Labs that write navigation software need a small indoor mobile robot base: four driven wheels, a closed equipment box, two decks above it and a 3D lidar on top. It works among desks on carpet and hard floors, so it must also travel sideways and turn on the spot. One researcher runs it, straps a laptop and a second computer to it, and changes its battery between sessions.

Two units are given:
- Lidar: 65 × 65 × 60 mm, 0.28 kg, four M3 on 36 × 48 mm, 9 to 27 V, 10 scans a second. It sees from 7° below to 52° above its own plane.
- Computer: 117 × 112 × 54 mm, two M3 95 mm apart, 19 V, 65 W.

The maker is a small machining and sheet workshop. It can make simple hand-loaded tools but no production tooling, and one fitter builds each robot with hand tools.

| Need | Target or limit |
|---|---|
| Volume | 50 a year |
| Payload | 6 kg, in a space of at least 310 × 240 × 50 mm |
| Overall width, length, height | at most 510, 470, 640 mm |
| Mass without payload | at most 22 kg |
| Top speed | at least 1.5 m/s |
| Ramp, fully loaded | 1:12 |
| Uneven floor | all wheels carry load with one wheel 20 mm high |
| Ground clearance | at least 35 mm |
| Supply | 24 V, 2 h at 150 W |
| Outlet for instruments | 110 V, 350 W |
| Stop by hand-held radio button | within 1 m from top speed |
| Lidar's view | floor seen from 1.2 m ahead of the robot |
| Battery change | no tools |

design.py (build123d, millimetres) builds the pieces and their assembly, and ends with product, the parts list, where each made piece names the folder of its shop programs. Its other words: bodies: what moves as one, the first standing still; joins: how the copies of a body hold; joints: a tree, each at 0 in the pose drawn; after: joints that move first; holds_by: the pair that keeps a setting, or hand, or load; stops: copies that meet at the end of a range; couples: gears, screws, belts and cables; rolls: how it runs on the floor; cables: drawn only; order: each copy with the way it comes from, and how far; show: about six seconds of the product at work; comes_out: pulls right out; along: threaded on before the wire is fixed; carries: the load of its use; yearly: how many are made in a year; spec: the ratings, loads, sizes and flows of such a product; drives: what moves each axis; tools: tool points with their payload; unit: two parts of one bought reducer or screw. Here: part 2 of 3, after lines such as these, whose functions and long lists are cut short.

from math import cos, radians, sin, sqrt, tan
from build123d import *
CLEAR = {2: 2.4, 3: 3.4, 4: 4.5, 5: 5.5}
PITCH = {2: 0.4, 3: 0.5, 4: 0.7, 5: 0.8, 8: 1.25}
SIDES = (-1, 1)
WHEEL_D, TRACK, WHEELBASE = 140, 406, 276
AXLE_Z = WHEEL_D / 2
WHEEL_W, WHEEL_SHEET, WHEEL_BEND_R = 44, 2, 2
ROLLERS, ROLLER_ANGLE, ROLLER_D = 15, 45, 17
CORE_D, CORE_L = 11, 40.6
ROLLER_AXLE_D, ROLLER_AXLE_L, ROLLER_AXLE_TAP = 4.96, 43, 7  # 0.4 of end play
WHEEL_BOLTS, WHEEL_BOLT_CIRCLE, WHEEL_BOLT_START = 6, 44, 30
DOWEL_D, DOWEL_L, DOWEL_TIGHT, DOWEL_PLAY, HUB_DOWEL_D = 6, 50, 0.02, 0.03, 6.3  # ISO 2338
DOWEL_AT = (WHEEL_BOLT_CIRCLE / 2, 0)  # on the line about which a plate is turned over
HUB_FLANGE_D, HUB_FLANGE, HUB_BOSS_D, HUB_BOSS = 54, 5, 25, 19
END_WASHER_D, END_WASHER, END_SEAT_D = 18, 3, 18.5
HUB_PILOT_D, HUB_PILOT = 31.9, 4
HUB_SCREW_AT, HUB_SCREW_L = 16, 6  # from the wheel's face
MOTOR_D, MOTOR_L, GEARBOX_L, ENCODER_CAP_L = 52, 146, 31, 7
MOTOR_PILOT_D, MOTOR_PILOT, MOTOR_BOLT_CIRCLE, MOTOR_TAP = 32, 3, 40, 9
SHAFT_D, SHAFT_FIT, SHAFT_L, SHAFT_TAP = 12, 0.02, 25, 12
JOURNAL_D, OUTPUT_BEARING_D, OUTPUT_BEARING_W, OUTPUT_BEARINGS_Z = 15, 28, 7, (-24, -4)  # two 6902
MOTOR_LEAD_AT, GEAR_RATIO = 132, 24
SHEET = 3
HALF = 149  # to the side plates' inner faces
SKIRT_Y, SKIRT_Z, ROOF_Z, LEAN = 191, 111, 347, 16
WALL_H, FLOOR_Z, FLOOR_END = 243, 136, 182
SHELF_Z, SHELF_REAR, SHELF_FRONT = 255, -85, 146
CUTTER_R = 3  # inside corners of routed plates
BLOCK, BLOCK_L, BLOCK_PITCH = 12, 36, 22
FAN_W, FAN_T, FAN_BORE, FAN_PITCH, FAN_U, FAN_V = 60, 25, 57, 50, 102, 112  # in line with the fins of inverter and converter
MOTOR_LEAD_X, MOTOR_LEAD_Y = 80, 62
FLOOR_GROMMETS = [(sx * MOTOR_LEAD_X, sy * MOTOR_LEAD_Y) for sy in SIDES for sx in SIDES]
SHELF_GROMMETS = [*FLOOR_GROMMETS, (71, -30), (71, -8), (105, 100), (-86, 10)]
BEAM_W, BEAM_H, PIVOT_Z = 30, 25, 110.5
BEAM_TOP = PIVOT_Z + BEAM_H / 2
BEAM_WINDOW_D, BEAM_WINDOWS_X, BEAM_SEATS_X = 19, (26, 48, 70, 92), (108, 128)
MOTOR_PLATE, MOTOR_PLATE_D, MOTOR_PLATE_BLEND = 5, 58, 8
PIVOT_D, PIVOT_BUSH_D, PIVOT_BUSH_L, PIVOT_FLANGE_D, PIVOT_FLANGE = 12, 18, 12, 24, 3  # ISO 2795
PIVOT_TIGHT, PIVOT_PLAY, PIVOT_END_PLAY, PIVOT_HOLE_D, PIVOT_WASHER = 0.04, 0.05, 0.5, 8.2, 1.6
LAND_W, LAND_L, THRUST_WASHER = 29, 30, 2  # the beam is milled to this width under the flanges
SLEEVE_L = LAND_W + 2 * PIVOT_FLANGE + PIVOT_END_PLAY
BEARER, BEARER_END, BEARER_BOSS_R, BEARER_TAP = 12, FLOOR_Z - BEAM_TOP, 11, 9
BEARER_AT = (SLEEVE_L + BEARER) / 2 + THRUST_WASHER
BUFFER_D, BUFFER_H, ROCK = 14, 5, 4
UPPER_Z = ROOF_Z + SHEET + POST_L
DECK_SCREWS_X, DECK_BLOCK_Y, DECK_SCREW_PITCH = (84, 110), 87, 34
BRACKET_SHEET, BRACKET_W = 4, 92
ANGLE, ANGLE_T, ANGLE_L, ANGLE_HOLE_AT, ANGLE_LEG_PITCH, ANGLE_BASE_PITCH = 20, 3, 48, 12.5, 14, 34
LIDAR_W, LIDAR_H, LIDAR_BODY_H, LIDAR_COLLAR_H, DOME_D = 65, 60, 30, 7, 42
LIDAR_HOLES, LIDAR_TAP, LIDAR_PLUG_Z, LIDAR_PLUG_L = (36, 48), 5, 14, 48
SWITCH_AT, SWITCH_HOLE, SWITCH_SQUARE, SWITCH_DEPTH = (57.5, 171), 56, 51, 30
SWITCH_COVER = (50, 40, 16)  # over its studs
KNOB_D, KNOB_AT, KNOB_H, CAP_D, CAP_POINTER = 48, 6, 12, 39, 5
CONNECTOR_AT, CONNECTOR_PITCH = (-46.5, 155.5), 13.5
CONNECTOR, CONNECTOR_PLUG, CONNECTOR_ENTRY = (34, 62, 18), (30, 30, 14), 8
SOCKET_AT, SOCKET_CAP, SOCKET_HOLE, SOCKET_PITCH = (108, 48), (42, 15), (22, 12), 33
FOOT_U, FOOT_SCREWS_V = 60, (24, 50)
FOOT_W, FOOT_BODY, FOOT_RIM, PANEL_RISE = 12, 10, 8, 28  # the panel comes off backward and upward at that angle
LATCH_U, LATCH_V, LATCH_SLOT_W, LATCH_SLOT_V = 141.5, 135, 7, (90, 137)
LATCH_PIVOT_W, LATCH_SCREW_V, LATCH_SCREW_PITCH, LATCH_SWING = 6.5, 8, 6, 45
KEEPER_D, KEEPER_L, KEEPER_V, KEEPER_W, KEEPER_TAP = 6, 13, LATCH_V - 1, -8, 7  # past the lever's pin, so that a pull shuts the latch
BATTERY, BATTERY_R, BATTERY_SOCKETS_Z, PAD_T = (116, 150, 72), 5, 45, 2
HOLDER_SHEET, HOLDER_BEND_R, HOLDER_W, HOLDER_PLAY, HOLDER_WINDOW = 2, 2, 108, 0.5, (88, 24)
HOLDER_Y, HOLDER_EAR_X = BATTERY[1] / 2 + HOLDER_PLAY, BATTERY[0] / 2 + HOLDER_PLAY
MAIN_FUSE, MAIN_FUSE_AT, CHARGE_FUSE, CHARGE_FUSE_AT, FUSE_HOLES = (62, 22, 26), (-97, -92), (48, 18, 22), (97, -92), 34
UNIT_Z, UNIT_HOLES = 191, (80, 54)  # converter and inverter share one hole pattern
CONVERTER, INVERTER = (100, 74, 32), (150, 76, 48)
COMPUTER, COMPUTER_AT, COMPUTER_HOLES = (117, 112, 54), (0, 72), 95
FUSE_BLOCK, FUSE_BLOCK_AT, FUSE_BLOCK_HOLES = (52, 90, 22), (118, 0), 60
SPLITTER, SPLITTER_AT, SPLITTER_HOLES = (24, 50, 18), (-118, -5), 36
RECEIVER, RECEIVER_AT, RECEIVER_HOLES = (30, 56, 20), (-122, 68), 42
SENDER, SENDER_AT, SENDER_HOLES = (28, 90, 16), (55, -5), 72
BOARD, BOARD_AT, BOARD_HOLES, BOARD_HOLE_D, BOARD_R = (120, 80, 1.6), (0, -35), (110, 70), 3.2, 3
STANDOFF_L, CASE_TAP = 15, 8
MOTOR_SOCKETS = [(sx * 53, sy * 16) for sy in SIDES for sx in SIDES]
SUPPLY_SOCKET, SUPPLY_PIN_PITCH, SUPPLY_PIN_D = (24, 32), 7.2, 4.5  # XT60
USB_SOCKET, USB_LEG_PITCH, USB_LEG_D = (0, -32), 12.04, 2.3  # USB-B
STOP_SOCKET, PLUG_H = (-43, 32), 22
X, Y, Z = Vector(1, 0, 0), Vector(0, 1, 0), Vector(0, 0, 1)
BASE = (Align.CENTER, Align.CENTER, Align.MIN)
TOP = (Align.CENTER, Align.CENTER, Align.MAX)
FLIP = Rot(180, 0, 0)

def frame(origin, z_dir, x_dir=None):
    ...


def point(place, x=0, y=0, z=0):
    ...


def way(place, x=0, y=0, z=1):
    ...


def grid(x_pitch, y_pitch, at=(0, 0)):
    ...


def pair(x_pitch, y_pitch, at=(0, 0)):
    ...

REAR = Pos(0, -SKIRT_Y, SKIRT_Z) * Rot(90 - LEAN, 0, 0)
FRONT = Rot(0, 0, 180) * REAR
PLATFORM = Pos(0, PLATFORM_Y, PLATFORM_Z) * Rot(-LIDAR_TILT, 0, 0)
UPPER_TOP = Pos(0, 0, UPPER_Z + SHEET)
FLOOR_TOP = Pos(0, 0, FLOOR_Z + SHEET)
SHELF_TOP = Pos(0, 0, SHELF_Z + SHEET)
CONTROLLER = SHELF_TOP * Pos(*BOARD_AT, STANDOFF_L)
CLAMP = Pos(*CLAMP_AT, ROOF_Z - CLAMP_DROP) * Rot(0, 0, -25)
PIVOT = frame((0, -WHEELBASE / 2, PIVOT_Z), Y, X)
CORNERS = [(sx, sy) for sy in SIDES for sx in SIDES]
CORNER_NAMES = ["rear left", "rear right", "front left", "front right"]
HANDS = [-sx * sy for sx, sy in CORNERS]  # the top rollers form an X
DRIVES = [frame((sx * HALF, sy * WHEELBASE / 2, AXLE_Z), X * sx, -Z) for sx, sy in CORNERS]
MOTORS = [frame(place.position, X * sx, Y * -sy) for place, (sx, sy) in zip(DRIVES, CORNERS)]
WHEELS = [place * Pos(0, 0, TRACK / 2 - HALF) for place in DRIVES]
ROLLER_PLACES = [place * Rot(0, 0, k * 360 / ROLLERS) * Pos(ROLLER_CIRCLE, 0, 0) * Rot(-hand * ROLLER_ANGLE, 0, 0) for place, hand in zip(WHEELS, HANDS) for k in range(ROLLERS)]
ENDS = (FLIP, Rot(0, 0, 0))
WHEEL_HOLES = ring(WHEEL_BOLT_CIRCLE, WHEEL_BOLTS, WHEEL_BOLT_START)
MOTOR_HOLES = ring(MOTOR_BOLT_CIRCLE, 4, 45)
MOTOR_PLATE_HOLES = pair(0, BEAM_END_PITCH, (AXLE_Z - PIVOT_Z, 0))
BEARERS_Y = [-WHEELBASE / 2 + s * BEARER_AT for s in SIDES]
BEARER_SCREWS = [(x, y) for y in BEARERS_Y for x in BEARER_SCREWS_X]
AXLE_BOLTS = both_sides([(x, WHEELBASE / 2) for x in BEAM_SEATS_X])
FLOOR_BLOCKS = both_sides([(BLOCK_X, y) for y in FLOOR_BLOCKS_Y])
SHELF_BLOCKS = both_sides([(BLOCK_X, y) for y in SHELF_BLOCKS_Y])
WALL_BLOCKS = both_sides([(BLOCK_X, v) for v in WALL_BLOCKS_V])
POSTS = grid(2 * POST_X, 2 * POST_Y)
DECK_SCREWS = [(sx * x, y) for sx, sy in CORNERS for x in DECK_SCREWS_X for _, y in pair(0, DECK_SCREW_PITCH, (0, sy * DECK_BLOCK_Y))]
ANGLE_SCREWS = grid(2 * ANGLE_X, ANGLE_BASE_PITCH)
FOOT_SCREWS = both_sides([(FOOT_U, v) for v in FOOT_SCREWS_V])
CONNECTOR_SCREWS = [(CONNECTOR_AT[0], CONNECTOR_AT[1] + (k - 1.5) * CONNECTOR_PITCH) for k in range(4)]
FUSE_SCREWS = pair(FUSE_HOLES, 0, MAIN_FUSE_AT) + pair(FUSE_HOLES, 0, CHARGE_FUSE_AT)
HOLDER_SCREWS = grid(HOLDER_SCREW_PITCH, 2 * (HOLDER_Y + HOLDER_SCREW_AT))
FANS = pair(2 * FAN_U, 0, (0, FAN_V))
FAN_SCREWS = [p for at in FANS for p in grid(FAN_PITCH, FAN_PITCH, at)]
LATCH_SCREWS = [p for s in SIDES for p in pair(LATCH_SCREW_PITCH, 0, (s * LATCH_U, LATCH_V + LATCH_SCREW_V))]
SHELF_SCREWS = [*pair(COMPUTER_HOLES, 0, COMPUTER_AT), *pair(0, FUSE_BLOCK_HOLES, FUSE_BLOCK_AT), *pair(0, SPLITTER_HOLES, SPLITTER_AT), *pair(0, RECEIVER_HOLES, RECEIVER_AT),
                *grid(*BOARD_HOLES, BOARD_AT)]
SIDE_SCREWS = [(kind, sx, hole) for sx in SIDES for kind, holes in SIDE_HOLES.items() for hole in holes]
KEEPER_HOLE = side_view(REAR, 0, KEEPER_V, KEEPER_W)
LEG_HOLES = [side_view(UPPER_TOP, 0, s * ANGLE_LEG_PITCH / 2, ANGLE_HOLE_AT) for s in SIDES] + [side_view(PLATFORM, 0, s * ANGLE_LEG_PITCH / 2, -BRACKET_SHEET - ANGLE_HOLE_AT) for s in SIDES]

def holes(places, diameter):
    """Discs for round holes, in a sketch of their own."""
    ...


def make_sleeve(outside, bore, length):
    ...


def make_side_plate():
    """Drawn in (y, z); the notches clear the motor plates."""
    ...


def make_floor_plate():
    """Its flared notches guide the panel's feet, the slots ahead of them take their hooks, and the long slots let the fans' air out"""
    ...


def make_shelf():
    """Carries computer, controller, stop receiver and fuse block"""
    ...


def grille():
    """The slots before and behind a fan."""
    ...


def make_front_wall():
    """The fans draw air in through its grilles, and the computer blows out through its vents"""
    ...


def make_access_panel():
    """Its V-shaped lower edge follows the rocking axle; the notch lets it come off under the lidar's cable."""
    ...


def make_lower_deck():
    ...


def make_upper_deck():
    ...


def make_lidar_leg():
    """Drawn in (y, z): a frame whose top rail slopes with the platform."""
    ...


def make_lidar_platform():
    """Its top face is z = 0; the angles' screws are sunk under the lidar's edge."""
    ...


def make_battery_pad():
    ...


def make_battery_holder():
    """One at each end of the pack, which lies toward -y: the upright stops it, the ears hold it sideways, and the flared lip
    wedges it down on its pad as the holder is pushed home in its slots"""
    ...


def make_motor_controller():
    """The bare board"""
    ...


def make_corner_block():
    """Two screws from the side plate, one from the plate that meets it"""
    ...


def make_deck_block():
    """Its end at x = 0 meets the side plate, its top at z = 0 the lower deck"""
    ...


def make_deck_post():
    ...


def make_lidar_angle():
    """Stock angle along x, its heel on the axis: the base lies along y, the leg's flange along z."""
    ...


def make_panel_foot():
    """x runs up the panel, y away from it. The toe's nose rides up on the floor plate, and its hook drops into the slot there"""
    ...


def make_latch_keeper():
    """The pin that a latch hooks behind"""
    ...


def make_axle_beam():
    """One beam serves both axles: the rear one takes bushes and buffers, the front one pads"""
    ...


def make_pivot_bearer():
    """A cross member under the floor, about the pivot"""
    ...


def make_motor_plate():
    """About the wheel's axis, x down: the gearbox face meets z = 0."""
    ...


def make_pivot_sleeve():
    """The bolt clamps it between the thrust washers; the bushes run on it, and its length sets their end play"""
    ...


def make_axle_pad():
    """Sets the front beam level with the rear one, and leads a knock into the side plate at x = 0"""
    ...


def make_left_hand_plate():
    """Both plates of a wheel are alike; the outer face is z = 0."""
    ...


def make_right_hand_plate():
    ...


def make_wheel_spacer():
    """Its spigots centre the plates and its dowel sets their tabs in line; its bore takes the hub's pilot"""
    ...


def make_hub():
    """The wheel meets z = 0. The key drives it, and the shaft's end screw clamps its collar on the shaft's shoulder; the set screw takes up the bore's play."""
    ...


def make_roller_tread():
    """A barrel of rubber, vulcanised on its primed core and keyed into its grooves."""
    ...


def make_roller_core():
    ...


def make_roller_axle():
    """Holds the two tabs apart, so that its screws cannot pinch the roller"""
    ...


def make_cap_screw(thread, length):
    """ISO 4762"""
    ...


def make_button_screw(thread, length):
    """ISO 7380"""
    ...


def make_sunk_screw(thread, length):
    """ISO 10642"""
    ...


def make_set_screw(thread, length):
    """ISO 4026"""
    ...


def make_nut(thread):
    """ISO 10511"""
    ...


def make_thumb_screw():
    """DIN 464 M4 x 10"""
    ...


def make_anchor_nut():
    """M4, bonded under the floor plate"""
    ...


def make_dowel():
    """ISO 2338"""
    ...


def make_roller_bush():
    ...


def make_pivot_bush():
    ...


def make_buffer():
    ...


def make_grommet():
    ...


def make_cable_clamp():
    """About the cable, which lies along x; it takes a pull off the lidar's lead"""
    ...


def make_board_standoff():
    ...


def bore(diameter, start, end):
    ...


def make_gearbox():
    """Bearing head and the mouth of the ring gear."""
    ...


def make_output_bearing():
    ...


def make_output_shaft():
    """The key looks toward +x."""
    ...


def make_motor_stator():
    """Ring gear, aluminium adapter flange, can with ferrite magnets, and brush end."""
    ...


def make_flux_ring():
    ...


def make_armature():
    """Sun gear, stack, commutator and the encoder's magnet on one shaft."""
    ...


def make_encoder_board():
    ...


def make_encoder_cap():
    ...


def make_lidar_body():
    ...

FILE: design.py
def make_lidar_window():
    rim, centre = LIDAR_BODY_H + LIDAR_COLLAR_H, LIDAR_H - DOME_D / 2
    with BuildPart() as dome:
        for radius, mode in ((DOME_D / 2, Mode.ADD), (DOME_D / 2 - 1.5, Mode.SUBTRACT)):
            with BuildSketch(Plane.XZ):
                with BuildLine():
                    Polyline((0, centre + radius), (0, rim), (radius, rim), (radius, centre))
                    RadiusArc((radius, centre), (0, centre + radius), -radius)
                make_face()
            revolve(axis=Axis.Z, mode=mode)
    return dome.part


def make_lidar_scanner():
    """The turning prism and its motor"""
    with BuildPart() as head:
        add(bore(25.8, 10.1, LIDAR_BODY_H + LIDAR_COLLAR_H + 2))
        with Locations((0, 0, LIDAR_BODY_H + LIDAR_COLLAR_H + 2)):
            Cone(12, 5, 14, align=BASE)
    return head.part


def make_lidar_plug():
    """The moulded grip of the M12 plug, along z from the coupling nut."""
    with BuildPart() as plug:
        Cylinder(7.2, LIDAR_PLUG_L - 26, align=BASE)
        with Locations((0, 0, LIDAR_PLUG_L - 26)):
            Cone(7.2, 4.5, 14, align=BASE)
    return plug.part


# ---------------------------------------------------------------- bought: on the panel
# The panel's inner face is z = 0


def make_switch_body():
    with BuildPart() as body:
        with BuildSketch():
            RectangleRounded(SWITCH_SQUARE + 11, SWITCH_SQUARE + 11, 6)
        extrude(amount=-SWITCH_DEPTH)
        Cylinder(SWITCH_HOLE / 2 - 0.5, KNOB_AT, align=BASE)
        add([bore(12, -12, KNOB_AT), bore(20, -12, -6)], mode=Mode.SUBTRACT)
        with Locations((0, 0, -SWITCH_DEPTH)):
            Box(*SWITCH_COVER, align=TOP)
        with Locations(*grid(SWITCH_SQUARE, SWITCH_SQUARE)):
            Cylinder(4 / 2, 10, align=TOP, mode=Mode.SUBTRACT)
    return body.part


def cap_outline():
    with BuildSketch() as sketch:
        Circle(CAP_D / 2)
        with Locations(*pair(0, CAP_D)):
            Rectangle(CAP_POINTER, CAP_POINTER, rotation=45)
    return sketch.sketch


def make_switch_knob():
    """A ring with two grips and two pointers."""
    with BuildPart() as knob:
        with BuildSketch(Plane.XY.offset(KNOB_AT + 0.2)):
            Circle(KNOB_D / 2)
            RectangleRounded(KNOB_D + 2, 26, 4)
            Circle(KNOB_D / 2 + 2, mode=Mode.INTERSECT)
            with Locations(*pair(0, KNOB_D - 5)):
                Rectangle(7, 7, rotation=45)
        extrude(amount=KNOB_H)
        extrude(Pos(0, 0, KNOB_AT + KNOB_H - 3) * cap_outline(), amount=4, mode=Mode.SUBTRACT)
        add([bore(11.9, -11.9, KNOB_AT + 1), bore(19, -11.9, -6.1)])  # stem and contact rotor
    return knob.part


def make_switch_cap():
    """The bright disc in the knob, with two pointers and a raised rim."""
    with BuildPart() as cap:
        extrude(Pos(0, 0, KNOB_AT + KNOB_H - 3) * cap_outline(), amount=4)
        with Locations((0, 0, KNOB_AT + KNOB_H + 1)):
            Cone(CAP_D / 2 - 2.5, CAP_D / 2 - 1.7, 0.8, align=TOP, mode=Mode.SUBTRACT)
    return cap.part


def make_panel_socket():
    """Every lead of the panel passes through it; its mouth looks down"""
    with BuildPart() as socket:
        Box(*CONNECTOR, align=TOP)
        with Locations((0, -CONNECTOR[1] / 2, -CONNECTOR[2] / 2)):
            Box(CONNECTOR_PLUG[0], 2 * CONNECTOR_ENTRY, CONNECTOR_PLUG[2], mode=Mode.SUBTRACT)
        with GridLocations(0, CONNECTOR_PITCH, 1, 4):
            Cylinder(3 / 2, CASE_TAP, align=TOP, mode=Mode.SUBTRACT)
    return socket.part


def make_panel_plug():
    """It ends the frame's leads, and is pulled out downward to free the panel"""
    with BuildPart() as plug:
        with Locations((0, CONNECTOR_ENTRY - CONNECTOR[1] / 2, -CONNECTOR[2] / 2)):
            Box(CONNECTOR_PLUG[0], CONNECTOR_PLUG[1] + CONNECTOR_ENTRY, CONNECTOR_PLUG[2], align=(Align.CENTER, Align.MAX, Align.CENTER))
    return plug.part


def make_charge_socket():
    """A keyed two-pole socket under its dust cap."""
    with BuildPart() as socket:
        with BuildSketch(Plane.XY.offset(SHEET)):
            RectangleRounded(*SOCKET_CAP, 2.5)
            with Locations((0, SOCKET_CAP[1] / 2)):
                RectangleRounded(9, 5, 1)
        extrude(amount=6)
        with BuildSketch(Plane.XY.offset(SHEET)):
            RectangleRounded(SOCKET_HOLE[0] - 0.6, SOCKET_HOLE[1] - 0.6, CUTTER_R)
        extrude(amount=-20)
        with Locations(*[(x, y, SHEET) for x, y in pair(SOCKET_PITCH, 0)]):
            Cylinder(3 / 2, 5.6, align=BASE, mode=Mode.SUBTRACT)
    return socket.part


def make_latch_base():
    """About the lever's pin, which lies along x."""
    sole = SHEET - LATCH_PIVOT_W
    with BuildPart() as base:
        with Locations((0, LATCH_SCREW_V - 0.5, sole)):
            Box(11, 7, 1.5, align=BASE)
        with Locations(*[(x, 1, sole) for x, _ in pair(7.7, 0)]):
            Box(1.3, 8, 6.5, align=BASE)
        Cylinder(1.2, 9, rotation=(0, 90, 0))
        with Locations(*[(x, y, 0) for x, y in pair(LATCH_SCREW_PITCH, 0, (0, LATCH_SCREW_V))]):
            Hole(CLEAR[2] / 2)
    return base.part


def make_latch_nut_plate():
    """Bonded behind the panel"""
    with BuildPart() as plate:
        Box(LATCH_SCREW_PITCH + 6, 6, 2.5, align=TOP)
        with Locations(*pair(LATCH_SCREW_PITCH, 0)):
            Hole(2 / 2)
    return plate.part


def make_latch_lever():
    """Handle outside, claw through the slot; the cross tab lies on the panel when it is shut."""
    sole, hook = SHEET - LATCH_PIVOT_W, KEEPER_W - KEEPER_D / 2 - LATCH_PIVOT_W
    with BuildPart() as lever:
        with BuildSketch(Plane.YZ):
            Circle(2.9)
            Polygon((0, 2.9), (-27, 1), (-27, -2), (-8, -2), (-8, hook - 3), (2.5, hook - 3), (2.5, hook), (-4.7, hook), (-4.7, -2), (0, -2), align=None)
            Circle(1.25, mode=Mode.SUBTRACT)
        extrude(amount=3, both=True)
        with BuildSketch(Plane.XY.offset(sole)):
            with Locations((0, -17)):
                SlotOverall(19, 3.5, rotation=35)
        extrude(amount=2.5)
    return lever.part


# ---------------------------------------------------------------- bought: inside the box


def housing(size, radius, taps=(), thread=3, depth=CASE_TAP):
    """A case that stands on z = 0, with tapped holes in its base; its terminals and sockets are where the leads end"""
    with BuildPart() as case:
        with BuildSketch():
            RectangleRounded(*size[:2], radius)
        extrude(amount=size[2])
        for x, y in taps:
            with Locations((x, y)):
                Cylinder(thread / 2, depth, align=BASE, mode=Mode.SUBTRACT)
    return case.part


def make_battery():
    with BuildPart() as pack:
        Box(*BATTERY, align=BASE)
        fillet(pack.edges().group_by(Axis.Z)[-1] + pack.edges().filter_by(Axis.Z), BATTERY_R)
        with Locations((0, -BATTERY[1] / 2, BATTERY_SOCKETS_Z)), GridLocations(30, 0, 3, 1):  # plus, minus and charge sockets
            Box(16, 16, 12)
    return pack.part


def make_main_fuse():
    return housing(MAIN_FUSE, 4, pair(FUSE_HOLES, 0))


def make_charge_fuse():
    return housing(CHARGE_FUSE, 4, pair(FUSE_HOLES, 0))


def make_fan_frame():
    """The wall meets z = 0; its far side is the finger guard."""
    slots = grille()
    with BuildPart() as fan:
        with BuildSketch():
            RectangleRounded(FAN_W, FAN_W, 4)
            add(slots, mode=Mode.SUBTRACT)
            add(holes(grid(FAN_PITCH, FAN_PITCH), CLEAR[4]), mode=Mode.SUBTRACT)
        extrude(amount=-FAN_T)
        add(bore(FAN_BORE, 2 - FAN_T, 0), mode=Mode.SUBTRACT)
        add(bore(22, -FAN_T, -5))
    return fan.part


def make_fan_impeller():
    with BuildPart() as impeller:
        with Locations((0, 0, -12)), PolarLocations(20, 7):
            Box(18, 1.2, 18, rotation=(40, 0, 0))
        add(bore(FAN_BORE - 2, -FAN_T, 0), mode=Mode.INTERSECT)
        add(bore(28, 4 - FAN_T, -3))
        add(bore(22.1, -FAN_T, -4.9), mode=Mode.SUBTRACT)
    return impeller.part


def finned(size, fins):
    with BuildPart() as unit:
        add(housing(size, 3, grid(*UNIT_HOLES), 4, 9))
        with Locations((0, 0, size[2])), GridLocations(0, 6, 1, fins):
            Box(size[0], 3.5, 8, align=TOP, mode=Mode.SUBTRACT)
    return unit.part


def make_converter():
    return finned(CONVERTER, 7)


def make_inverter():
    with BuildPart() as unit:
        add(finned(INVERTER, 7))
        with Locations((-INVERTER[0] / 2, 0, INVERTER[2] / 2)):  # outlet, toward the access panel
            Box(6, 26, 26)
    return unit.part


def make_computer():
    with BuildPart() as computer:
        add(housing(COMPUTER, 10, pair(COMPUTER_HOLES, 0)))
        chamfer(computer.edges().group_by(Axis.Z)[-1], 2)
        with Locations((0, COMPUTER[1] / 2, 32)), GridLocations(6, 0, 14, 1):  # air outlet
            Box(3, 4, 22, mode=Mode.SUBTRACT)
    return computer.part


def make_fuse_block():
    with BuildPart() as block:
        add(housing(FUSE_BLOCK, 5, pair(0, FUSE_BLOCK_HOLES)))
        with Locations((4, 8, FUSE_BLOCK[2])), GridLocations(0, 14, 1, 3):  # blade fuses
            Box(19, 5, 9, align=BASE)
        with Locations(*[(x, y, FUSE_BLOCK[2]) for x, y in pair(26, 0, (0, -36))]):  # minus and plus studs
            Cylinder(3, 10, align=BASE)
    return block.part


def make_lidar_splitter():
    return housing(SPLITTER, 4, pair(0, SPLITTER_HOLES))


def make_stop_receiver():
    return housing(RECEIVER, 4, pair(0, RECEIVER_HOLES))


def make_video_sender():
    return housing(SENDER, 4, pair(0, SENDER_HOLES))


def make_plugged_socket(width, length):
    """A keyed socket on the controller; the cable's plug, which pulls out upward, is drawn as one with it"""
    with BuildPart() as socket:
        Box(width, length, PLUG_H / 2, align=BASE)
        Box(width - 1, length - 1, PLUG_H, align=BASE)
    return socket.part


# ---------------------------------------------------------------- assembly

if __name__ == "__main__":
    side_plate, corner_block, deck_block, deck_post = make_side_plate(), make_corner_block(), make_deck_block(), make_deck_post()
    lidar_leg, lidar_angle, panel_foot, latch_keeper = make_lidar_leg(), make_lidar_angle(), make_panel_foot(), make_latch_keeper()
    axle_beam, pivot_bearer, motor_plate = make_axle_beam(), make_pivot_bearer(), make_motor_plate()
    pivot_bush, pivot_washer, axle_pad, buffer = make_pivot_bush(), make_sleeve(16, 8.4, PIVOT_WASHER), make_axle_pad(), make_buffer()
    left_plate, right_plate, wheel_spacer, hub = make_left_hand_plate(), make_right_hand_plate(), make_wheel_spacer(), make_hub()
    tread, core, bush, roller_axle = make_roller_tread(), make_roller_core(), make_roller_bush(), make_roller_axle()
    gearbox, output_bearing, output_shaft, stator = make_gearbox(), make_output_bearing(), make_output_shaft(), make_motor_stator()
    flux_ring, armature, encoder_board, encoder_cap = make_flux_ring(), make_armature(), make_encoder_board(), make_encoder_cap()
    latch_base, latch_lever, holder, grommet = make_latch_base(), make_latch_lever(), make_battery_holder(), make_grommet()
    thumb_screw, anchor_nut, fan_frame, impeller, fan_screw = make_thumb_screw(), make_anchor_nut(), make_fan_frame(), make_fan_impeller(), make_button_screw(4, 35)
    dowel, end_washer, end_screw, thrust_washer = make_dowel(), make_sleeve(END_WASHER_D, 4.3, END_WASHER), make_cap_screw(4, 20), make_sleeve(PIVOT_FLANGE_D, 8.4, THRUST_WASHER)
    standoff, motor_socket = make_board_standoff(), make_plugged_socket(7.4, 9.7)
    button_m3, button_m4, button_m5 = make_button_screw(3, 8), make_button_screw(4, 10), make_button_screw(5, 14)
    cap_m2, cap_m3, cap_m4, cap_m5 = make_cap_screw(2, 8), make_cap_screw(3, 10), make_cap_screw(4, 14), make_cap_screw(5, 12)
    unit_screw, switch_screw, gearbox_screw = make_button_screw(3, 10), make_button_screw(4, 12), make_button_screw(5, 12)
    board_screw, wheel_bolt, axle_bolt = make_cap_screw(3, 6), make_cap_screw(4, 55), make_cap_screw(5, 25)
    sunk_m4, set_m5, nut_plate, nut_m4 = make_sunk_screw(4, 14), make_set_screw(5, HUB_SCREW_L), make_latch_nut_plate(), make_nut(4)
    wheel_faces = [(place * end * Pos(0, 0, -WHEEL_W / 2), hand) for place, hand in zip(WHEELS, HANDS) for end in ENDS[::-1]]
    hubs = [place * Pos(0, 0, -WHEEL_W / 2) for place in WHEELS]
    latches = [REAR * Pos(s * LATCH_U, LATCH_V, LATCH_PIVOT_W) for s in SIDES]
    angles = [seat * Pos(s * BRACKET_W / 2, 0, 0) * Rot(0, 0, s * 90) for seat in (UPPER_TOP, PLATFORM * Pos(0, 0, -BRACKET_SHEET) * Rot(0, 180, 0)) for s in SIDES]
    leg_screws = [frame((s * (BRACKET_W / 2 + BRACKET_SHEET), y, z), X * s) for s in SIDES for y, z in LEG_HOLES]
    board_top = CONTROLLER * Pos(0, 0, BOARD[2])

    assembly = Compound(children=[
        Pos(0, 0, FLOOR_Z) * make_floor_plate(),  # Floor plate-1
        *[frame((x, 0, 0), X, Y) * side_plate for x in (-HALF - SHEET, HALF)],  # Side plate
        FRONT * make_front_wall(),  # Front wall-1
        Pos(0, 0, SHELF_Z) * make_shelf(),  # Shelf-1
        Pos(0, 0, ROOF_Z) * make_lower_deck(),  # Lower deck-1
        Pos(0, 0, UPPER_Z) * make_upper_deck(),  # Upper deck-1
        *[frame((x, y, FLOOR_Z + SHEET + BLOCK / 2), X, Y) * corner_block for x, y in FLOOR_BLOCKS],  # Corner block
        *[frame((x, y, SHELF_Z - BLOCK / 2), X, Y) * corner_block for x, y in SHELF_BLOCKS],  # Corner block
        *[FRONT * frame((u, v, -BLOCK / 2), X, Y) * corner_block for u, v in WALL_BLOCKS],  # Corner block
        *[frame((sx * HALF, sy * DECK_BLOCK_Y, ROOF_Z), Z, X * sx) * deck_block for sx, sy in CORNERS],  # Deck block
        *[Pos(x, y, ROOF_Z + SHEET) * deck_post for x, y in POSTS],  # Deck post
        *[frame((sx * (HALF + SHEET), *hole), X * sx) * button_m4 for _, sx, hole in SIDE_SCREWS],  # Side screw
        *[Pos(x, y, FLOOR_Z) * FLIP * button_m4 for x, y in FLOOR_BLOCKS],  # Floor screw
        *[Pos(x, y, FLOOR_Z + SHEET) * button_m4 for x, y in BEARER_SCREWS],  # Bearer screw
        *[SHELF_TOP * Pos(x, y) * button_m4 for x, y in SHELF_BLOCKS],  # Shelf screw
        *[FRONT * Pos(u, v, SHEET) * button_m4 for u, v in WALL_BLOCKS],  # Wall screw
        *[Pos(x, y, ROOF_Z + SHEET) * cap_m5 for x, y in DECK_SCREWS],  # Deck screw
        *[place * Pos(x, y) * cap_m5 for place in (Pos(0, 0, ROOF_Z) * FLIP, UPPER_TOP) for x, y in POSTS],  # Post screw
        *[Pos(x, y, FLOOR_Z) * grommet for x, y in FLOOR_GROMMETS],  # Grommet
        *[Pos(x, y, SHELF_Z) * grommet for x, y in SHELF_GROMMETS],  # Grommet

        *[Pos(0, s * WHEELBASE / 2, PIVOT_Z) * axle_beam for s in SIDES],  # Axle beam
        *[frame((0, y, PIVOT_Z), -Y, X) * pivot_bearer for y in BEARERS_Y],  # Pivot bearer
        *[PIVOT * end * Pos(0, 0, LAND_W / 2) * pivot_bush for end in ENDS],  # Pivot bush
        PIVOT * Pos(0, 0, -SLEEVE_L / 2) * make_pivot_sleeve(),  # Pivot sleeve-1
        *[PIVOT * end * Pos(0, 0, SLEEVE_L / 2) * thrust_washer for end in ENDS],  # Thrust washer
        *[PIVOT * end * Pos(0, 0, BEARER_AT + BEARER / 2) * pivot_washer for end in ENDS],  # Pivot washer
        PIVOT * FLIP * Pos(0, 0, BEARER_AT + BEARER / 2 + PIVOT_WASHER) * make_cap_screw(8, 80),  # Pivot bolt-1
        PIVOT * Pos(0, 0, BEARER_AT + BEARER / 2 + PIVOT_WASHER) * make_nut(8),  # Pivot nut-1
        *[Pos(s * BEAM_SEATS_X[0], -WHEELBASE / 2, BEAM_TOP) * buffer for s in SIDES],  # Buffer
        *[frame((s * HALF, WHEELBASE / 2, FLOOR_Z), Z, X * s) * axle_pad for s in SIDES],  # Axle pad
        *[Pos(x, y, FLOOR_Z + SHEET) * axle_bolt for x, y in AXLE_BOLTS],  # Axle bolt
        *[place * motor_plate for place in DRIVES],  # Motor plate
        *[place * Pos(x, y, MOTOR_PLATE) * button_m5 for place in DRIVES for x, y in MOTOR_PLATE_HOLES],  # Beam screw, thread lock
        *[place * Pos(x, y, MOTOR_PLATE) * gearbox_screw for place in DRIVES for x, y in MOTOR_HOLES],  # Gearbox screw, thread lock

        *[place * gearbox for place in MOTORS],  # Gearbox
        *[place * Pos(0, 0, z) * output_bearing for place in MOTORS for z in OUTPUT_BEARINGS_Z],  # Output bearing
        *[place * output_shaft for place in DRIVES],  # Output shaft
        *[place * stator for place in MOTORS],  # Motor stator
        *[place * flux_ring for place in MOTORS],  # Flux ring
        *[place * armature for place in MOTORS],  # Motor rotor
        *[place * encoder_board for place in MOTORS],  # Encoder
        *[place * encoder_cap for place in MOTORS],  # Encoder cap

        *[place * hub for place in hubs],  # Hub
        *[place * frame((-SHAFT_D / 2 - HUB_SCREW_L, 0, -HUB_SCREW_AT), -X) * set_m5 for place in hubs],  # Hub set screw, thread lock
        *[place * Pos(0, 0, HUB_PILOT - END_WASHER) * end_washer for place in hubs],  # Shaft end washer
        *[place * Pos(0, 0, HUB_PILOT) * end_screw for place in hubs],  # Shaft end screw, thread lock
        *[place * wheel_spacer for place in WHEELS],  # Wheel spacer
        *[place * Pos(*DOWEL_AT, -DOWEL_L / 2) * dowel for place in WHEELS],  # Wheel dowel
        *[place * left_plate for place, hand in wheel_faces if hand < 0],  # Left-hand wheel plate
        *[place * right_plate for place, hand in wheel_faces if hand > 0],  # Right-hand wheel plate
        *[place * Pos(x, y, WHEEL_W / 2) * wheel_bolt for place in WHEELS for x, y in WHEEL_HOLES],  # Wheel bolt
        *[place * Pos(x, y, -HUB_FLANGE) * FLIP * nut_m4 for place in hubs for x, y in WHEEL_HOLES],  # Wheel nut
        *[place * tread for place in ROLLER_PLACES],  # Mecanum roller
        *[place * core for place in ROLLER_PLACES],  # Roller core
        *[place * end * Pos(0, 0, CORE_L / 2) * bush for place in ROLLER_PLACES for end in ENDS],  # Roller bush
        *[place * roller_axle for place in ROLLER_PLACES],  # Roller axle
        *[place * end * Pos(0, 0, ROLLER_AXLE_L / 2 + WHEEL_SHEET) * button_m3 for place in ROLLER_PLACES for end in ENDS],  # Tab screw, thread lock

        *[frame((x, 0, 0), X, Y) * lidar_leg for x in (-BRACKET_W / 2 - BRACKET_SHEET, BRACKET_W / 2)],  # Lidar leg
        PLATFORM * make_lidar_platform(),  # Lidar platform-1
        *[place * lidar_angle for place in angles],  # Lidar angle
        *[place * cap_m4 for place in leg_screws],  # Bracket screw
        *[UPPER_TOP * Pos(x, y, ANGLE_T) * cap_m4 for x, y in ANGLE_SCREWS],  # Bracket screw
        *[PLATFORM * Pos(x, y) * sunk_m4 for x, y in ANGLE_SCREWS],  # Platform screw
        *[place * Pos(0, 0, -BRACKET_SHEET - ANGLE_T) * FLIP * nut_m4 for place in leg_screws],  # Bracket nut
        *[UPPER_TOP * Pos(x, y, -SHEET) * FLIP * nut_m4 for x, y in ANGLE_SCREWS],  # Bracket nut
        *[PLATFORM * Pos(x, y, -BRACKET_SHEET - ANGLE_T) * FLIP * nut_m4 for x, y in ANGLE_SCREWS],  # Bracket nut
        PLATFORM * make_lidar_body(),  # Lidar body-1
        PLATFORM * make_lidar_window(),  # Lidar window-1
        PLATFORM * make_lidar_scanner(),  # Lidar scanner-1
        PLATFORM * frame((0, -LIDAR_W / 2 - 12, LIDAR_PLUG_Z), -Y) * make_lidar_plug(),  # Lidar plug-1
        *[PLATFORM * Pos(x, y, -BRACKET_SHEET) * FLIP * button_m3 for x, y in grid(*LIDAR_HOLES)],  # Lidar screw

        REAR * make_access_panel(),  # Access panel-1
        *[REAR * frame((s * FOOT_U, 0, 0), -X, Y) * panel_foot for s in SIDES],  # Panel foot
        *[REAR * Pos(u, v, SHEET) * button_m4 for u, v in FOOT_SCREWS],  # Foot screw
        REAR * Pos(*SWITCH_AT) * make_switch_body(),  # Battery switch-1
        REAR * Pos(*SWITCH_AT) * make_switch_knob(),  # Switch knob-1
        REAR * Pos(*SWITCH_AT) * make_switch_cap(),  # Switch cap-1
        *[REAR * Pos(u, v, SHEET) * switch_screw for u, v in grid(SWITCH_SQUARE, SWITCH_SQUARE, SWITCH_AT)],  # Switch screw
        REAR * Pos(*CONNECTOR_AT) * make_panel_socket(),  # Panel socket-1
        REAR * Pos(*CONNECTOR_AT) * make_panel_plug(),  # Panel plug-1
        *[REAR * Pos(u, v, SHEET) * unit_screw for u, v in CONNECTOR_SCREWS],  # Connector screw
        REAR * Pos(*SOCKET_AT) * make_charge_socket(),  # Charge socket-1
        *[REAR * Pos(u, v) * FLIP * button_m3 for u, v in pair(SOCKET_PITCH, 0, SOCKET_AT)],  # Socket screw
        *[place * latch_base for place in latches],  # Latch base
        *[place * latch_lever for place in latches],  # Latch lever
        *[REAR * Pos(u, v, SHEET + 1.5) * cap_m2 for u, v in LATCH_SCREWS],  # Latch screw
        *[REAR * Pos(s * LATCH_U, LATCH_V + LATCH_SCREW_V) * nut_plate for s in SIDES],  # Latch nut plate
        *[frame((s * HALF, *KEEPER_HOLE), X * s) * latch_keeper for s in SIDES],  # Latch keeper
        *[frame((s * (HALF + SHEET), *KEEPER_HOLE), X * s) * button_m3 for s in SIDES],  # Keeper screw

        Pos(0, 0, FLOOR_Z + SHEET) * make_battery_pad(),  # Battery pad-1
        Pos(0, 0, FLOOR_Z + SHEET + PAD_T) * make_battery(),  # Battery-1
        *[FLOOR_TOP * Rot(0, 0, turn) * Pos(0, HOLDER_Y) * holder for turn in (180, 0)],  # Battery holder
        *[FLOOR_TOP * Pos(x, y, HOLDER_SHEET) * thumb_screw for x, y in HOLDER_SCREWS[:2]],  # Thumb screw
        *[FLOOR_TOP * Pos(x, y, HOLDER_SHEET) * button_m4 for x, y in HOLDER_SCREWS[2:]],  # Holder screw
        *[Pos(x, y, FLOOR_Z) * FLIP * anchor_nut for x, y in HOLDER_SCREWS],  # Anchor nut
        FLOOR_TOP * Pos(*MAIN_FUSE_AT) * make_main_fuse(),  # Main fuse-1
        FLOOR_TOP * Pos(*CHARGE_FUSE_AT) * make_charge_fuse(),  # Charge fuse-1
        *[Pos(x, y, FLOOR_Z) * FLIP * unit_screw for x, y in FUSE_SCREWS],  # Fuse screw
        *[FRONT * Pos(u, v) * fan_frame for u, v in FANS],  # Fan
        *[FRONT * Pos(u, v) * impeller for u, v in FANS],  # Fan impeller
        *[FRONT * Pos(u, v, SHEET) * fan_screw for u, v in FAN_SCREWS],  # Fan screw
        *[FRONT * Pos(u, v, -FAN_T) * FLIP * nut_m4 for u, v in FAN_SCREWS],  # Fan nut
        frame((-HALF, 0, UNIT_Z), X, Y) * make_inverter(),  # Inverter-1
        frame((HALF, 0, UNIT_Z), -X, Y) * make_converter(),  # Converter-1
        SHELF_TOP * Pos(*COMPUTER_AT) * make_computer(),  # Computer-1
        SHELF_TOP * Pos(*FUSE_BLOCK_AT) * make_fuse_block(),  # Fuse block-1

        SHELF_TOP * Pos(*SPLITTER_AT) * make_lidar_splitter(),  # Cable splitter-1
        SHELF_TOP * Pos(*RECEIVER_AT) * make_stop_receiver(),  # Stop receiver-1
        *[Pos(x, y, SHELF_Z) * FLIP * unit_screw for x, y in SHELF_SCREWS],  # Equipment screw
        *[SHELF_TOP * Pos(x, y) * standoff for x, y in grid(*BOARD_HOLES, BOARD_AT)],  # Board standoff
        CONTROLLER * make_motor_controller(),  # Motor controller-1
        *[board_top * Pos(x, y) * board_screw for x, y in grid(*BOARD_HOLES)],  # Board screw
        *[board_top * Pos(x, y) * motor_socket for x, y in MOTOR_SOCKETS],  # Motor socket
        board_top * Pos(*SUPPLY_SOCKET) * make_plugged_socket(15.5, 8),  # Supply socket-1
        board_top * Pos(*USB_SOCKET) * make_plugged_socket(12, 11),  # USB socket-1
        board_top * Pos(*STOP_SOCKET) * make_plugged_socket(6.7, 7.4),  # Stop socket-1
        Pos(*SENDER_AT, ROOF_Z) * FLIP * make_video_sender(),  # Video sender-1
        *[Pos(x, y, ROOF_Z + SHEET) * cap_m3 for x, y in pair(0, SENDER_HOLES, SENDER_AT)],  # Sender screw
        CLAMP * make_cable_clamp(),  # Cable clamp-1
    ])

# ---------------------------------------------------------------- product


def copies(piece, first, count=1):
    return [f"{piece}-{k}" for k in range(first, first + count)]


def share(piece, index, count):
    """The copies of a piece that belong to the corner or roller of that index."""
    return copies(piece, index * count + 1, count)


def put(names, source=None, travel=30, **more):
    return {"put": [names] if isinstance(names, str) else names, **({"from": list(source), "travel": travel} if source is not None else {}), **more}


def side_screws(side, *kinds):
    return [f"Side screw-{k + 1}" for k, (kind, sx, _) in enumerate(SIDE_SCREWS) if sx == side and kind in kinds]


def tapped(places, thread, start, end):
    return [{"male": False, "d": thread, "pitch": PITCH[thread], "from": [x, y, start], "to": [x, y, end]} for x, y in places]


def made(folder, material, finish):
    return {"folder": folder, "material": material, "finish": finish}


def bought(name, finish, grams, **more):
    return {"bought": name, "finish": finish, "grams": grams, **more}


def hinge(name, on, place, axis, **more):
    return {"name": name, "type": "hinge", "on": on, "moves": name, "at": list(place.position), "axis": list(axis), **more}


def cable(diameter, finish, *through):
    return {"d": diameter, "finish": finish, "through": [[body, list(at), list(Vector(heading).normalized())] for body, at, heading in through]}


def on_panel(u, v, w, heading):
    return ("panel", point(REAR, u, v, w), way(REAR, *heading))


def on_plug(u):
    return on_panel(CONNECTOR_AT[0] + u, CONNECTOR_AT[1] - CONNECTOR[1] / 2 - CONNECTOR_PLUG[1], -CONNECTOR[2] / 2, (0, 1, 0))


def fixed(*points):
    return [("frame", at, heading) for at, heading in points]


GEARMOTOR = "brushed DC motor 24 V 35 W with interference filter, on a 52 mm planetary gearbox 24:1 with two 6902 output bearings, 630 N radial at 12 mm and 200 N axial, Hall encoder"
LIDAR = "3D lidar 65 x 65 x 60, 360 degrees, 9 to 27 V 6.5 W, with IMU and M12 cable"
SWITCH = "rotary battery switch 48 V 200 A with detent and terminal cover"
CONNECTOR_PAIR = "keyed, latching connector with shrouded contacts, two of 50 A and two of 10 A, and cable grip"
FAN = "fan 60 x 60 x 25, 24 V 3 W, 50 m3/h, with finger guard"
LATCH = "lever latch with claw and snap detent, stainless"
LAMINATE, CARBON = "phenolic laminate", "#4a4c50 plastic"
ALUMINIUM, BLACK = "aluminium 6061-T6", "blackened steel"
MOTOR_CASE = (("Gearbox", 1), ("Output bearing", 2), ("Motor stator", 1), ("Flux ring", 1), ("Encoder", 1), ("Encoder cap", 1))
WHEEL_NAMES = [f"{name} wheel" for name in CORNER_NAMES]
AXLE_BODIES = ["rear axle", "rear axle", "frame", "frame"]
WHEEL_PLATES = [share(("Left" if hand < 0 else "Right") + "-hand wheel plate", c // 2, 2) for c, hand in enumerate(HANDS)]
ALL_ROLLERS = range(len(ROLLER_PLACES))
OUTWARD, PANEL_UP = way(REAR), way(REAR, 0, 1, 0)
PANEL_OFF = Vector(0, -cos(radians(PANEL_RISE)), sin(radians(PANEL_RISE)))
PLATFORM_UP = way(PLATFORM)
TERMINAL_Z = UNIT_Z + 31
POLE_Z = FLOOR_Z + SHEET + PAD_T + BATTERY_SOCKETS_Z
PLUG_Z = SHELF_Z + SHEET + STANDOFF_L + BOARD[2] + PLUG_H


def motor_case(c):
    return [name for piece, count in MOTOR_CASE for name in share(piece, c, count)]


def drive_fixings(c):
    return [f"Motor plate-{c + 1}", *share("Gearbox screw, thread lock", c, 4), *share("Beam screw, thread lock", c, 2)]


def wheel_body(c):
    return [f"Output shaft-{c + 1}", f"Hub-{c + 1}", f"Hub set screw, thread lock-{c + 1}", f"Shaft end washer-{c + 1}", f"Shaft end screw, thread lock-{c + 1}",
            f"Wheel spacer-{c + 1}", f"Wheel dowel-{c + 1}", *WHEEL_PLATES[c],
            *share("Wheel bolt", c, WHEEL_BOLTS), *share("Wheel nut", c, WHEEL_BOLTS), *share("Roller axle", c, ROLLERS), *share("Tab screw, thread lock", c, 2 * ROLLERS)]


def drive_steps(c):
    """The gearmotor goes onto its plate, then both onto the beam's end."""
    out = way(DRIVES[c])
    return [{"group": f"{CORNER_NAMES[c]} drive", "steps": [
                put([*motor_case(c), f"Output shaft-{c + 1}", f"Motor rotor-{c + 1}"]),
                put(f"Motor plate-{c + 1}", out), put(share("Gearbox screw, thread lock", c, 4), out, 15)]},
            put(f"@{CORNER_NAMES[c]} drive", out, 160), put(share("Beam screw, thread lock", c, 2), out, 20)]


def roller_steps(r):
    along, (near, far) = way(ROLLER_PLACES[r]), share("Roller bush", r, 2)
    return [{"group": f"roller {r + 1}", "steps": [
                put(f"Roller core-{r + 1}"), put(f"Mecanum roller-{r + 1}", along, 45), put(near, -along, 8), put(far, along, 8), put(f"Roller axle-{r + 1}", along, 45)]},
            put(f"@roller {r + 1}", way(ROLLER_PLACES[r], 1, 0, 0), 25), put(share("Tab screw, thread lock", r, 2)[0], -along, 12)]


def wheel_steps(c):
    """The rollers are screwed to the inner plate; the outer one comes down the dowel onto their axles, and the bolts are tightened last."""
    out, rollers = way(WHEELS[c]), range(c * ROLLERS, (c + 1) * ROLLERS)
    return [{"group": WHEEL_NAMES[c], "steps": [
                put(f"Wheel spacer-{c + 1}"), put(f"Wheel dowel-{c + 1}", out, 55), put(WHEEL_PLATES[c][0], -out, 20),
                *[step for r in rollers for step in roller_steps(r)], put(WHEEL_PLATES[c][1], out, 20),
                *[put(share("Tab screw, thread lock", r, 2)[1], way(ROLLER_PLACES[r]), 12) for r in rollers],
                put(f"Hub-{c + 1}", -out, 15), put(share("Wheel bolt", c, WHEEL_BOLTS), out, 65), put(share("Wheel nut", c, WHEEL_BOLTS), -out, 25)]},
            put(f"@{WHEEL_NAMES[c]}", out, 30), put(f"Shaft end washer-{c + 1}", out, 50), put(f"Shaft end screw, thread lock-{c + 1}", out, 65),
            put(f"Hub set screw, thread lock-{c + 1}", Z, 15)]


def side_steps(k, unit):
    side, name = SIDES[k], f"side {k + 1}"
    return [{"group": name, "steps": [
                put(f"Side plate-{k + 1}"), put([unit, f"Latch keeper-{k + 1}", *copies("Corner block", 5 + 2 * k, 2), *copies("Corner block", 11 - 2 * k, 2)], X * -side, 20),
                put([*side_screws(side, "unit", "shelf", "wall"), f"Keeper screw-{k + 1}"], X * side, 15)]},
            put(f"@{name}", X * side, 60), put(side_screws(side, "floor"), X * side, 15)]


def motor_cable(c):
    """Out of the motor's brush end, under the bearer, up through floor and shelf, and over into its plug."""
    sx, sy = CORNERS[c]
    x, y = sx * MOTOR_LEAD_X, sy * MOTOR_LEAD_Y
    socket = point(CONTROLLER, *MOTOR_SOCKETS[c])
    start = point(MOTORS[c], MOTOR_D / 2 + 3, 0, -MOTOR_LEAD_AT)
    rise = Vector(x + sx * 8 * (sy < 0), y, PLUG_Z - 10)
    over = Vector(socket.X - rise.X, socket.Y - y, 0).normalized()
    crest = Vector(socket.X, socket.Y, PLUG_Z + 18) - over * 18
    return cable(5, "black rubber", (AXLE_BODIES[c], start, Y * -sy), (AXLE_BODIES[c], (sx * 44, sy * 80, AXLE_Z + 4), (sx, -sy * 0.6, 0.3)),
                 *fixed(((x, y, FLOOR_Z - 12), Z), ((x, y, FLOOR_Z + 15), Z), ((x, y, SHELF_Z - 12), Z), ((x, y, SHELF_Z + 8), Z), (rise, Z),
                        (crest, over), ((socket.X, socket.Y, PLUG_Z), -Z)))


product = {
    "name": "Mecanum wheel mobile robot base with two decks and lidar",
    "yearly": 50,
    "pieces": {
        "Side plate": made("side_plate", LAMINATE, CARBON),
        "Floor plate": made("floor_plate", LAMINATE, CARBON),
        "Front wall": made("front_wall", LAMINATE, CARBON),
        "Access panel": made("access_panel", LAMINATE, CARBON),
        "Shelf": made("shelf", LAMINATE, CARBON),
        "Lower deck": made("lower_deck", ALUMINIUM, "#4a4c50 paint"),
        "Upper deck": made("upper_deck", ALUMINIUM, "#4a4c50 paint"),
        "Lidar leg": made("lidar_leg", LAMINATE, "#303236 plastic"),
        "Lidar platform": made("lidar_platform", LAMINATE, "#303236 plastic"),
        "Lidar angle": made("lidar_angle", "aluminium 6063-T6", "aluminium"),
        "Corner block": made("corner_block", ALUMINIUM, "aluminium"),
        "Deck block": made("deck_block", ALUMINIUM, "black anodised aluminium"),
        "Deck post": made("deck_post", ALUMINIUM, "aluminium"),
        "Panel foot": made("panel_foot", ALUMINIUM, "aluminium"),
        "Latch keeper": made("latch_keeper", "stainless steel 303", "stainless steel"),
        "Axle beam": made("axle_beam", ALUMINIUM, "black anodised aluminium"),
        "Pivot bearer": made("pivot_bearer", ALUMINIUM, "black anodised aluminium"),
        "Motor plate": made("motor_plate", ALUMINIUM, "black anodised aluminium"),
        "Pivot sleeve": made("pivot_sleeve", "stainless steel 303", "stainless steel"),
        "Axle pad": made("axle_pad", ALUMINIUM, "black anodised aluminium"),
        "Hub": made("hub", ALUMINIUM, "aluminium"),
        "Wheel spacer": made("wheel_spacer", ALUMINIUM, "aluminium"),
        "Left-hand wheel plate": made("left_hand_plate", "aluminium 5052-H32", "aluminium"),
        "Right-hand wheel plate": made("right_hand_plate", "aluminium 5052-H32", "aluminium"),
        "Mecanum roller": made("roller_tread", "rubber NR", "#5c5f63 rubber"),
        "Roller core": made("roller_core", ALUMINIUM, "aluminium"),
        "Roller axle": made("roller_axle", "stainless steel 303", "stainless steel"),
        "Battery holder": made("battery_holder", "aluminium 5052-H32", "aluminium"),
        "Battery pad": made("battery_pad", "rubber EPDM", "black rubber"),
        "Motor controller": made("motor_controller", "FR4", "green plastic"),

        "Gearbox": bought(GEARMOTOR, "steel", 315, material="steel", threads=tapped(MOTOR_HOLES, 5, 0, -MOTOR_TAP)),
        "Output bearing": bought(GEARMOTOR, "steel", 17, material="steel"),
        "Output shaft": bought(GEARMOTOR, "steel", 160, material="steel", threads=tapped([(0, 0)], 4, SHAFT_L, SHAFT_L - SHAFT_TAP)),
        "Motor stator": bought(GEARMOTOR, "#3a3e44 paint", 500, material="steel"),
        "Flux ring": bought(GEARMOTOR, "zinc steel", 22, material="steel"),
        "Motor rotor": bought(GEARMOTOR, "copper", 310, material="steel"),
        "Encoder": bought(GEARMOTOR, "green plastic", 4),
        "Encoder cap": bought(GEARMOTOR, "light grey plastic", 4),
        "Lidar body": bought(LIDAR, "aluminium", 215, material="aluminium", threads=tapped(grid(*LIDAR_HOLES), 3, 0, LIDAR_TAP + 1)),
        "Lidar window": bought(LIDAR, "#0f4462 plastic", 10),
        "Lidar scanner": bought(LIDAR, "black plastic", 40),
        "Lidar plug": bought(LIDAR, "black rubber", 15),
        "Battery switch": bought(SWITCH, "light grey plastic", 130, threads=tapped(grid(SWITCH_SQUARE, SWITCH_SQUARE), 4, 0, -10)),
        "Switch knob": bought(SWITCH, "#c8385a plastic", 20),
        "Switch cap": bought(SWITCH, "aluminium", 6),
        "Latch base": bought(LATCH, "chrome", 3, material="stainless steel"),
        "Latch lever": bought(LATCH, "chrome", 8, material="stainless steel"),
        "Latch nut plate": bought("bonded anchor nut plate, two M2", "stainless steel", 1.3, material="stainless steel", threads=tapped(pair(LATCH_SCREW_PITCH, 0), 2, 0, -2.5)),
        "Panel socket": bought(CONNECTOR_PAIR, "black plastic", 35, threads=tapped([(0, v - CONNECTOR_AT[1]) for _, v in CONNECTOR_SCREWS], 3, 0, -CASE_TAP)),
        "Panel plug": bought(CONNECTOR_PAIR, "black plastic", 25),
        "Main fuse": bought("covered holder with bolt-down fuse 32 V 50 A", "black plastic", 35, threads=tapped(pair(FUSE_HOLES, 0), 3, 0, CASE_TAP)),
        "Charge fuse": bought("covered holder with blade fuse 32 V 7.5 A", "black plastic", 15, threads=tapped(pair(FUSE_HOLES, 0), 3, 0, CASE_TAP)),
        "Charge socket": bought("XT60 panel socket 30 A with dust cap and brass nuts", "#34373c plastic", 10, threads=tapped(pair(SOCKET_PITCH, 0), 3, SHEET, SHEET + 5.6)),
        "Battery": bought("lithium-ion battery 7S6P 25.2 V 18 Ah 454 Wh with protection board (BMS) and thermistor", "blue plastic", 2200),
        "Thumb screw": bought("knurled thumb screw DIN 464 M4 x 10", "stainless steel", 8, material="stainless steel",
                              threads=[{"male": True, "d": 4, "pitch": PITCH[4], "from": [0, 0, 0], "to": [0, 0, -10]}]),
        "Anchor nut": bought("bonded self-locking anchor nut M4", "stainless steel", 2.3, material="stainless steel", threads=tapped([(0, 0)], 4, 0, 5)),
        "Fan": bought(FAN, "black plastic", 50),
        "Fan impeller": bought(FAN, "black plastic", 20),
        "Stop receiver": bought("fail-safe radio stop receiver 10 to 36 V 1 W with relay contact, paired with a hand-held stop button", "black plastic", 45,
                                threads=tapped(pair(0, RECEIVER_HOLES), 3, 0, CASE_TAP)),
        "Inverter": bought("enclosed inverter 24 V to 110 V 400 W with fuse and outlet", "aluminium", 520, threads=tapped(grid(*UNIT_HOLES), 4, 0, 9)),
        "Converter": bought("enclosed DC converter 24 V to 19 V 400 W with four fused outputs", "aluminium", 320, threads=tapped(grid(*UNIT_HOLES), 4, 0, 9)),
        "Computer": bought("small computer 117 x 112 x 54, 19 V 65 W, with fan", "dark grey plastic", 560, threads=tapped(pair(COMPUTER_HOLES, 0), 3, 0, CASE_TAP)),
        "Fuse block": bought("blade fuse block 32 V with minus bus, fuses 15 A, 25 A and 25 A", "black plastic", 110, threads=tapped(pair(0, FUSE_BLOCK_HOLES), 3, 0, CASE_TAP)),
        "Cable splitter": bought("junction box, M12 cable to Ethernet and 19 V supply", "black plastic", 25, threads=tapped(pair(0, SPLITTER_HOLES), 3, 0, CASE_TAP)),
        "Video sender": bought("wireless HDMI sender 5 V 3 W", "black plastic", 55, threads=tapped(pair(0, SENDER_HOLES), 3, 0, CASE_TAP)),
        "Motor socket": bought("keyed six-pole socket and plug, Micro-Fit 3.0, 5 A", "black plastic", 3),
        "Supply socket": bought("XT60 socket and plug 30 A", "yellow plastic", 8),
        "USB socket": bought("USB-B socket and plug", "steel", 8),
        "Stop socket": bought("keyed four-pole socket and plug, Micro-Fit 3.0, 5 A", "black plastic", 2),
        "Thrust washer": bought("hard large washer ISO 7093 8.4 x 24 x 2", "zinc steel", 6, material="steel"),
        "Shaft end washer": bought("hard shaft end washer 4.3 x 18 x 3", "zinc steel", 6, material="steel"),
        "Pivot bush": bought("flanged oiled bronze bush 12 x 18 x 12", "bronze", 15, material="sintered bronze"),
        "Roller bush": bought("flanged oiled bronze bush 5 x 8 x 6", "bronze", 1.4, material="sintered bronze"),
        "Buffer": bought("rubber buffer 14 x 5 with M5 stud", "black rubber", 3, material="rubber", threads=[{"male": True, "d": 5, "pitch": PITCH[5], "from": [0, 0, 0], "to": [0, 0, -8]}]),
        "Grommet": bought("split rubber grommet 8 x 16 for 3 mm plate", "black rubber", 1.8, material="rubber"),
        "Cable clamp": bought("self-adhesive cable clamp for 7 mm cable", "black plastic", 2, material="PA6"),
        "Board standoff": bought("hexagon standoff M3 x 15, tapped through", "brass", 2, material="brass", threads=tapped([(0, 0)], 3, 0, STANDOFF_L)),

        **{name: {"bought": "ISO7380 M4x10", "finish": BLACK} for name in ("Side screw", "Floor screw", "Bearer screw", "Shelf screw", "Wall screw", "Foot screw", "Holder screw")},
        **{name: {"bought": "ISO7380 M3x8", "finish": BLACK} for name in ("Lidar screw", "Socket screw", "Keeper screw")},
        **{name: {"bought": "ISO7380 M3x10", "finish": BLACK} for name in ("Fuse screw", "Connector screw", "Equipment screw")},
        **{name: {"bought": "ISO4762 M5x12", "finish": BLACK} for name in ("Deck screw", "Post screw")},
        "Gearbox screw, thread lock": {"bought": "ISO7380 M5x12", "finish": "stainless steel"},
        "Switch screw": {"bought": "ISO7380 M4x12", "finish": "stainless steel"},
        "Pivot bolt": {"bought": "ISO4762 M8x80", "finish": BLACK},
        "Tab screw, thread lock": {"bought": "ISO7380 M3x8", "finish": "stainless steel"},
        "Beam screw, thread lock": {"bought": "ISO7380 M5x14", "finish": BLACK},
        "Hub set screw, thread lock": {"bought": "ISO4026 M5x6"},
        "Shaft end screw, thread lock": {"bought": "ISO4762 M4x20", "finish": BLACK},
        "Wheel dowel": {"bought": "ISO2338 6x50", "finish": "stainless steel"},
        "Fan screw": {"bought": "ISO7380 M4x35", "finish": BLACK},
        "Fan nut": {"bought": "ISO10511 M4"},
        "Axle bolt": {"bought": "ISO4762 M5x25", "finish": BLACK},
        "Wheel bolt": {"bought": "ISO4762 M4x55", "finish": "stainless steel"},
        "Bracket screw": {"bought": "ISO4762 M4x14", "finish": BLACK},
        "Platform screw": {"bought": "ISO10642 M4x14", "finish": BLACK},
        "Sender screw": {"bought": "ISO4762 M3x10", "finish": BLACK},
        "Board screw": {"bought": "ISO4762 M3x6"},
        "Latch screw": {"bought": "ISO4762 M2x8", "finish": "stainless steel"},
        "Wheel nut": {"bought": "ISO10511 M4"},
        "Bracket nut": {"bought": "ISO10511 M4"},
        "Pivot nut": {"bought": "ISO10511 M8"},
        "Pivot washer": {"bought": "ISO7089 M8"},
    },
    "bodies": {
        "frame": ["Floor plate-1"],
        "rear axle": ["Axle beam-1", *copies("Pivot bush", 1, 2), *copies("Buffer", 1, 2), *[name for c in (0, 1) for name in motor_case(c) + drive_fixings(c)]],
        **{WHEEL_NAMES[c]: wheel_body(c) for c in range(4)},
        **{f"{CORNER_NAMES[c]} rotor": [f"Motor rotor-{c + 1}"] for c in range(4)},
        **{f"roller {r + 1}": [f"Mecanum roller-{r + 1}", f"Roller core-{r + 1}", *share("Roller bush", r, 2)] for r in ALL_ROLLERS},
        "lidar scan": ["Lidar scanner-1"],
        **{f"fan {k}": [f"Fan impeller-{k}"] for k in (1, 2)},
        "panel": ["Access panel-1", *copies("Panel foot", 1, 2), *copies("Foot screw", 1, 4), "Battery switch-1", *copies("Switch screw", 1, 4), "Panel socket-1", "Panel plug-1",
                  *copies("Connector screw", 1, 4), "Charge socket-1", *copies("Socket screw", 1, 2), *copies("Latch base", 1, 2), *copies("Latch screw", 1, 4), *copies("Latch nut plate", 1, 2)],
        "left latch": ["Latch lever-1"],
        "right latch": ["Latch lever-2"],
        "switch": ["Switch knob-1", "Switch cap-1"],
    },
    "joins": [
        *[[f"Mecanum roller-{r + 1}", f"Roller core-{r + 1}", "overmould"] for r in ALL_ROLLERS],
        *[[name, f"Roller core-{r + 1}", "press"] for r in ALL_ROLLERS for name in share("Roller bush", r, 2)],
        *[[name, "Axle beam-1", "press"] for name in copies("Pivot bush", 1, 2)],
        *[[name, "Motor controller-1", "solder"] for name in (*copies("Motor socket", 1, 4), "Supply socket-1", "USB socket-1", "Stop socket-1")],
        *[[f"Wheel dowel-{c + 1}", f"Wheel spacer-{c + 1}", "press"] for c in range(4)],
        *[[name, "Floor plate-1", "glue"] for name in copies("Anchor nut", 1, 4)],
        *[[name, "Access panel-1", "glue"] for name in copies("Latch nut plate", 1, 2)],
        ["Battery pad-1", "Floor plate-1", "glue"],
        ["Cable clamp-1", "Lower deck-1", "glue"],
        ["Switch cap-1", "Switch knob-1", "press"],
    ],
    "joints": [
        hinge("rear axle", "frame", PIVOT, Y, range=[-ROCK, ROCK], holds_by="load", lifted=True),
        *[hinge(WHEEL_NAMES[c], AXLE_BODIES[c], WHEELS[c], -X) for c in range(4)],
        *[hinge(f"{CORNER_NAMES[c]} rotor", AXLE_BODIES[c], MOTORS[c] * Pos(0, 0, -MOTOR_L / 2), -X) for c in range(4)],
        *[hinge(f"roller {r + 1}", WHEEL_NAMES[r // ROLLERS], place, way(place)) for r, place in enumerate(ROLLER_PLACES)],
        hinge("lidar scan", "frame", PLATFORM * Pos(0, 0, LIDAR_BODY_H), PLATFORM_UP),
        *[hinge(f"fan {k + 1}", "frame", FRONT * Pos(u, v, -FAN_T / 2), way(FRONT)) for k, (u, v) in enumerate(FANS)],
        # The panel is lifted off its hooks, drawn back, unplugged and laid aside by hand
        {"name": "panel", "type": "slide", "on": "frame", "moves": "panel", "at": list(point(REAR, 0, LATCH_V)), "axis": list(PANEL_OFF), "range": [0, 60],
         "comes_out": True, "holds_by": "hand", "after": {"left latch": LATCH_SWING, "right latch": LATCH_SWING}},
        *[hinge(name, "panel", REAR * Pos(s * LATCH_U, LATCH_V, LATCH_PIVOT_W), -X, range=[0, LATCH_SWING], holds_by=[f"Latch base-{k + 1}", f"Latch lever-{k + 1}"])
          for k, (name, s) in enumerate(zip(("left latch", "right latch"), SIDES))],
        hinge("switch", "panel", REAR * Pos(*SWITCH_AT), OUTWARD, range=[0, 90], holds_by=["Battery switch-1", "Switch knob-1"]),
    ],
    "stops": [{"joint": "rear axle", "at": ROCK, "between": ["Buffer-1", "Floor plate-1"]}, {"joint": "rear axle", "at": -ROCK, "between": ["Buffer-2", "Floor plate-1"]}],
    "couples": [{"follows": f"{CORNER_NAMES[c]} rotor", "drive": WHEEL_NAMES[c], "ratio": GEAR_RATIO, "between": [f"Motor rotor-{c + 1}", f"Output shaft-{c + 1}"], "unit": True} for c in range(4)],
    "drives": [{"joint": WHEEL_NAMES[c], "by": [f"Motor stator-{c + 1}", f"Motor rotor-{c + 1}"], "rated": 0.95, "peak": 1.6, "speed": 1440, "brake": False} for c in range(4)],
    # It also drives sideways and spins on the spot
    "rolls": {"along": list(Y), "wheels": [[WHEEL_NAMES[c], *share("Mecanum roller", c, ROLLERS)] for c in range(4)]},
    "tools": [{"on": "Lower deck-1", "at": [0, 0, ROOF_Z + SHEET], "payload_kg": 6}],
    "carries": [{"on": ["Lower deck-1"], "newtons": 60}],
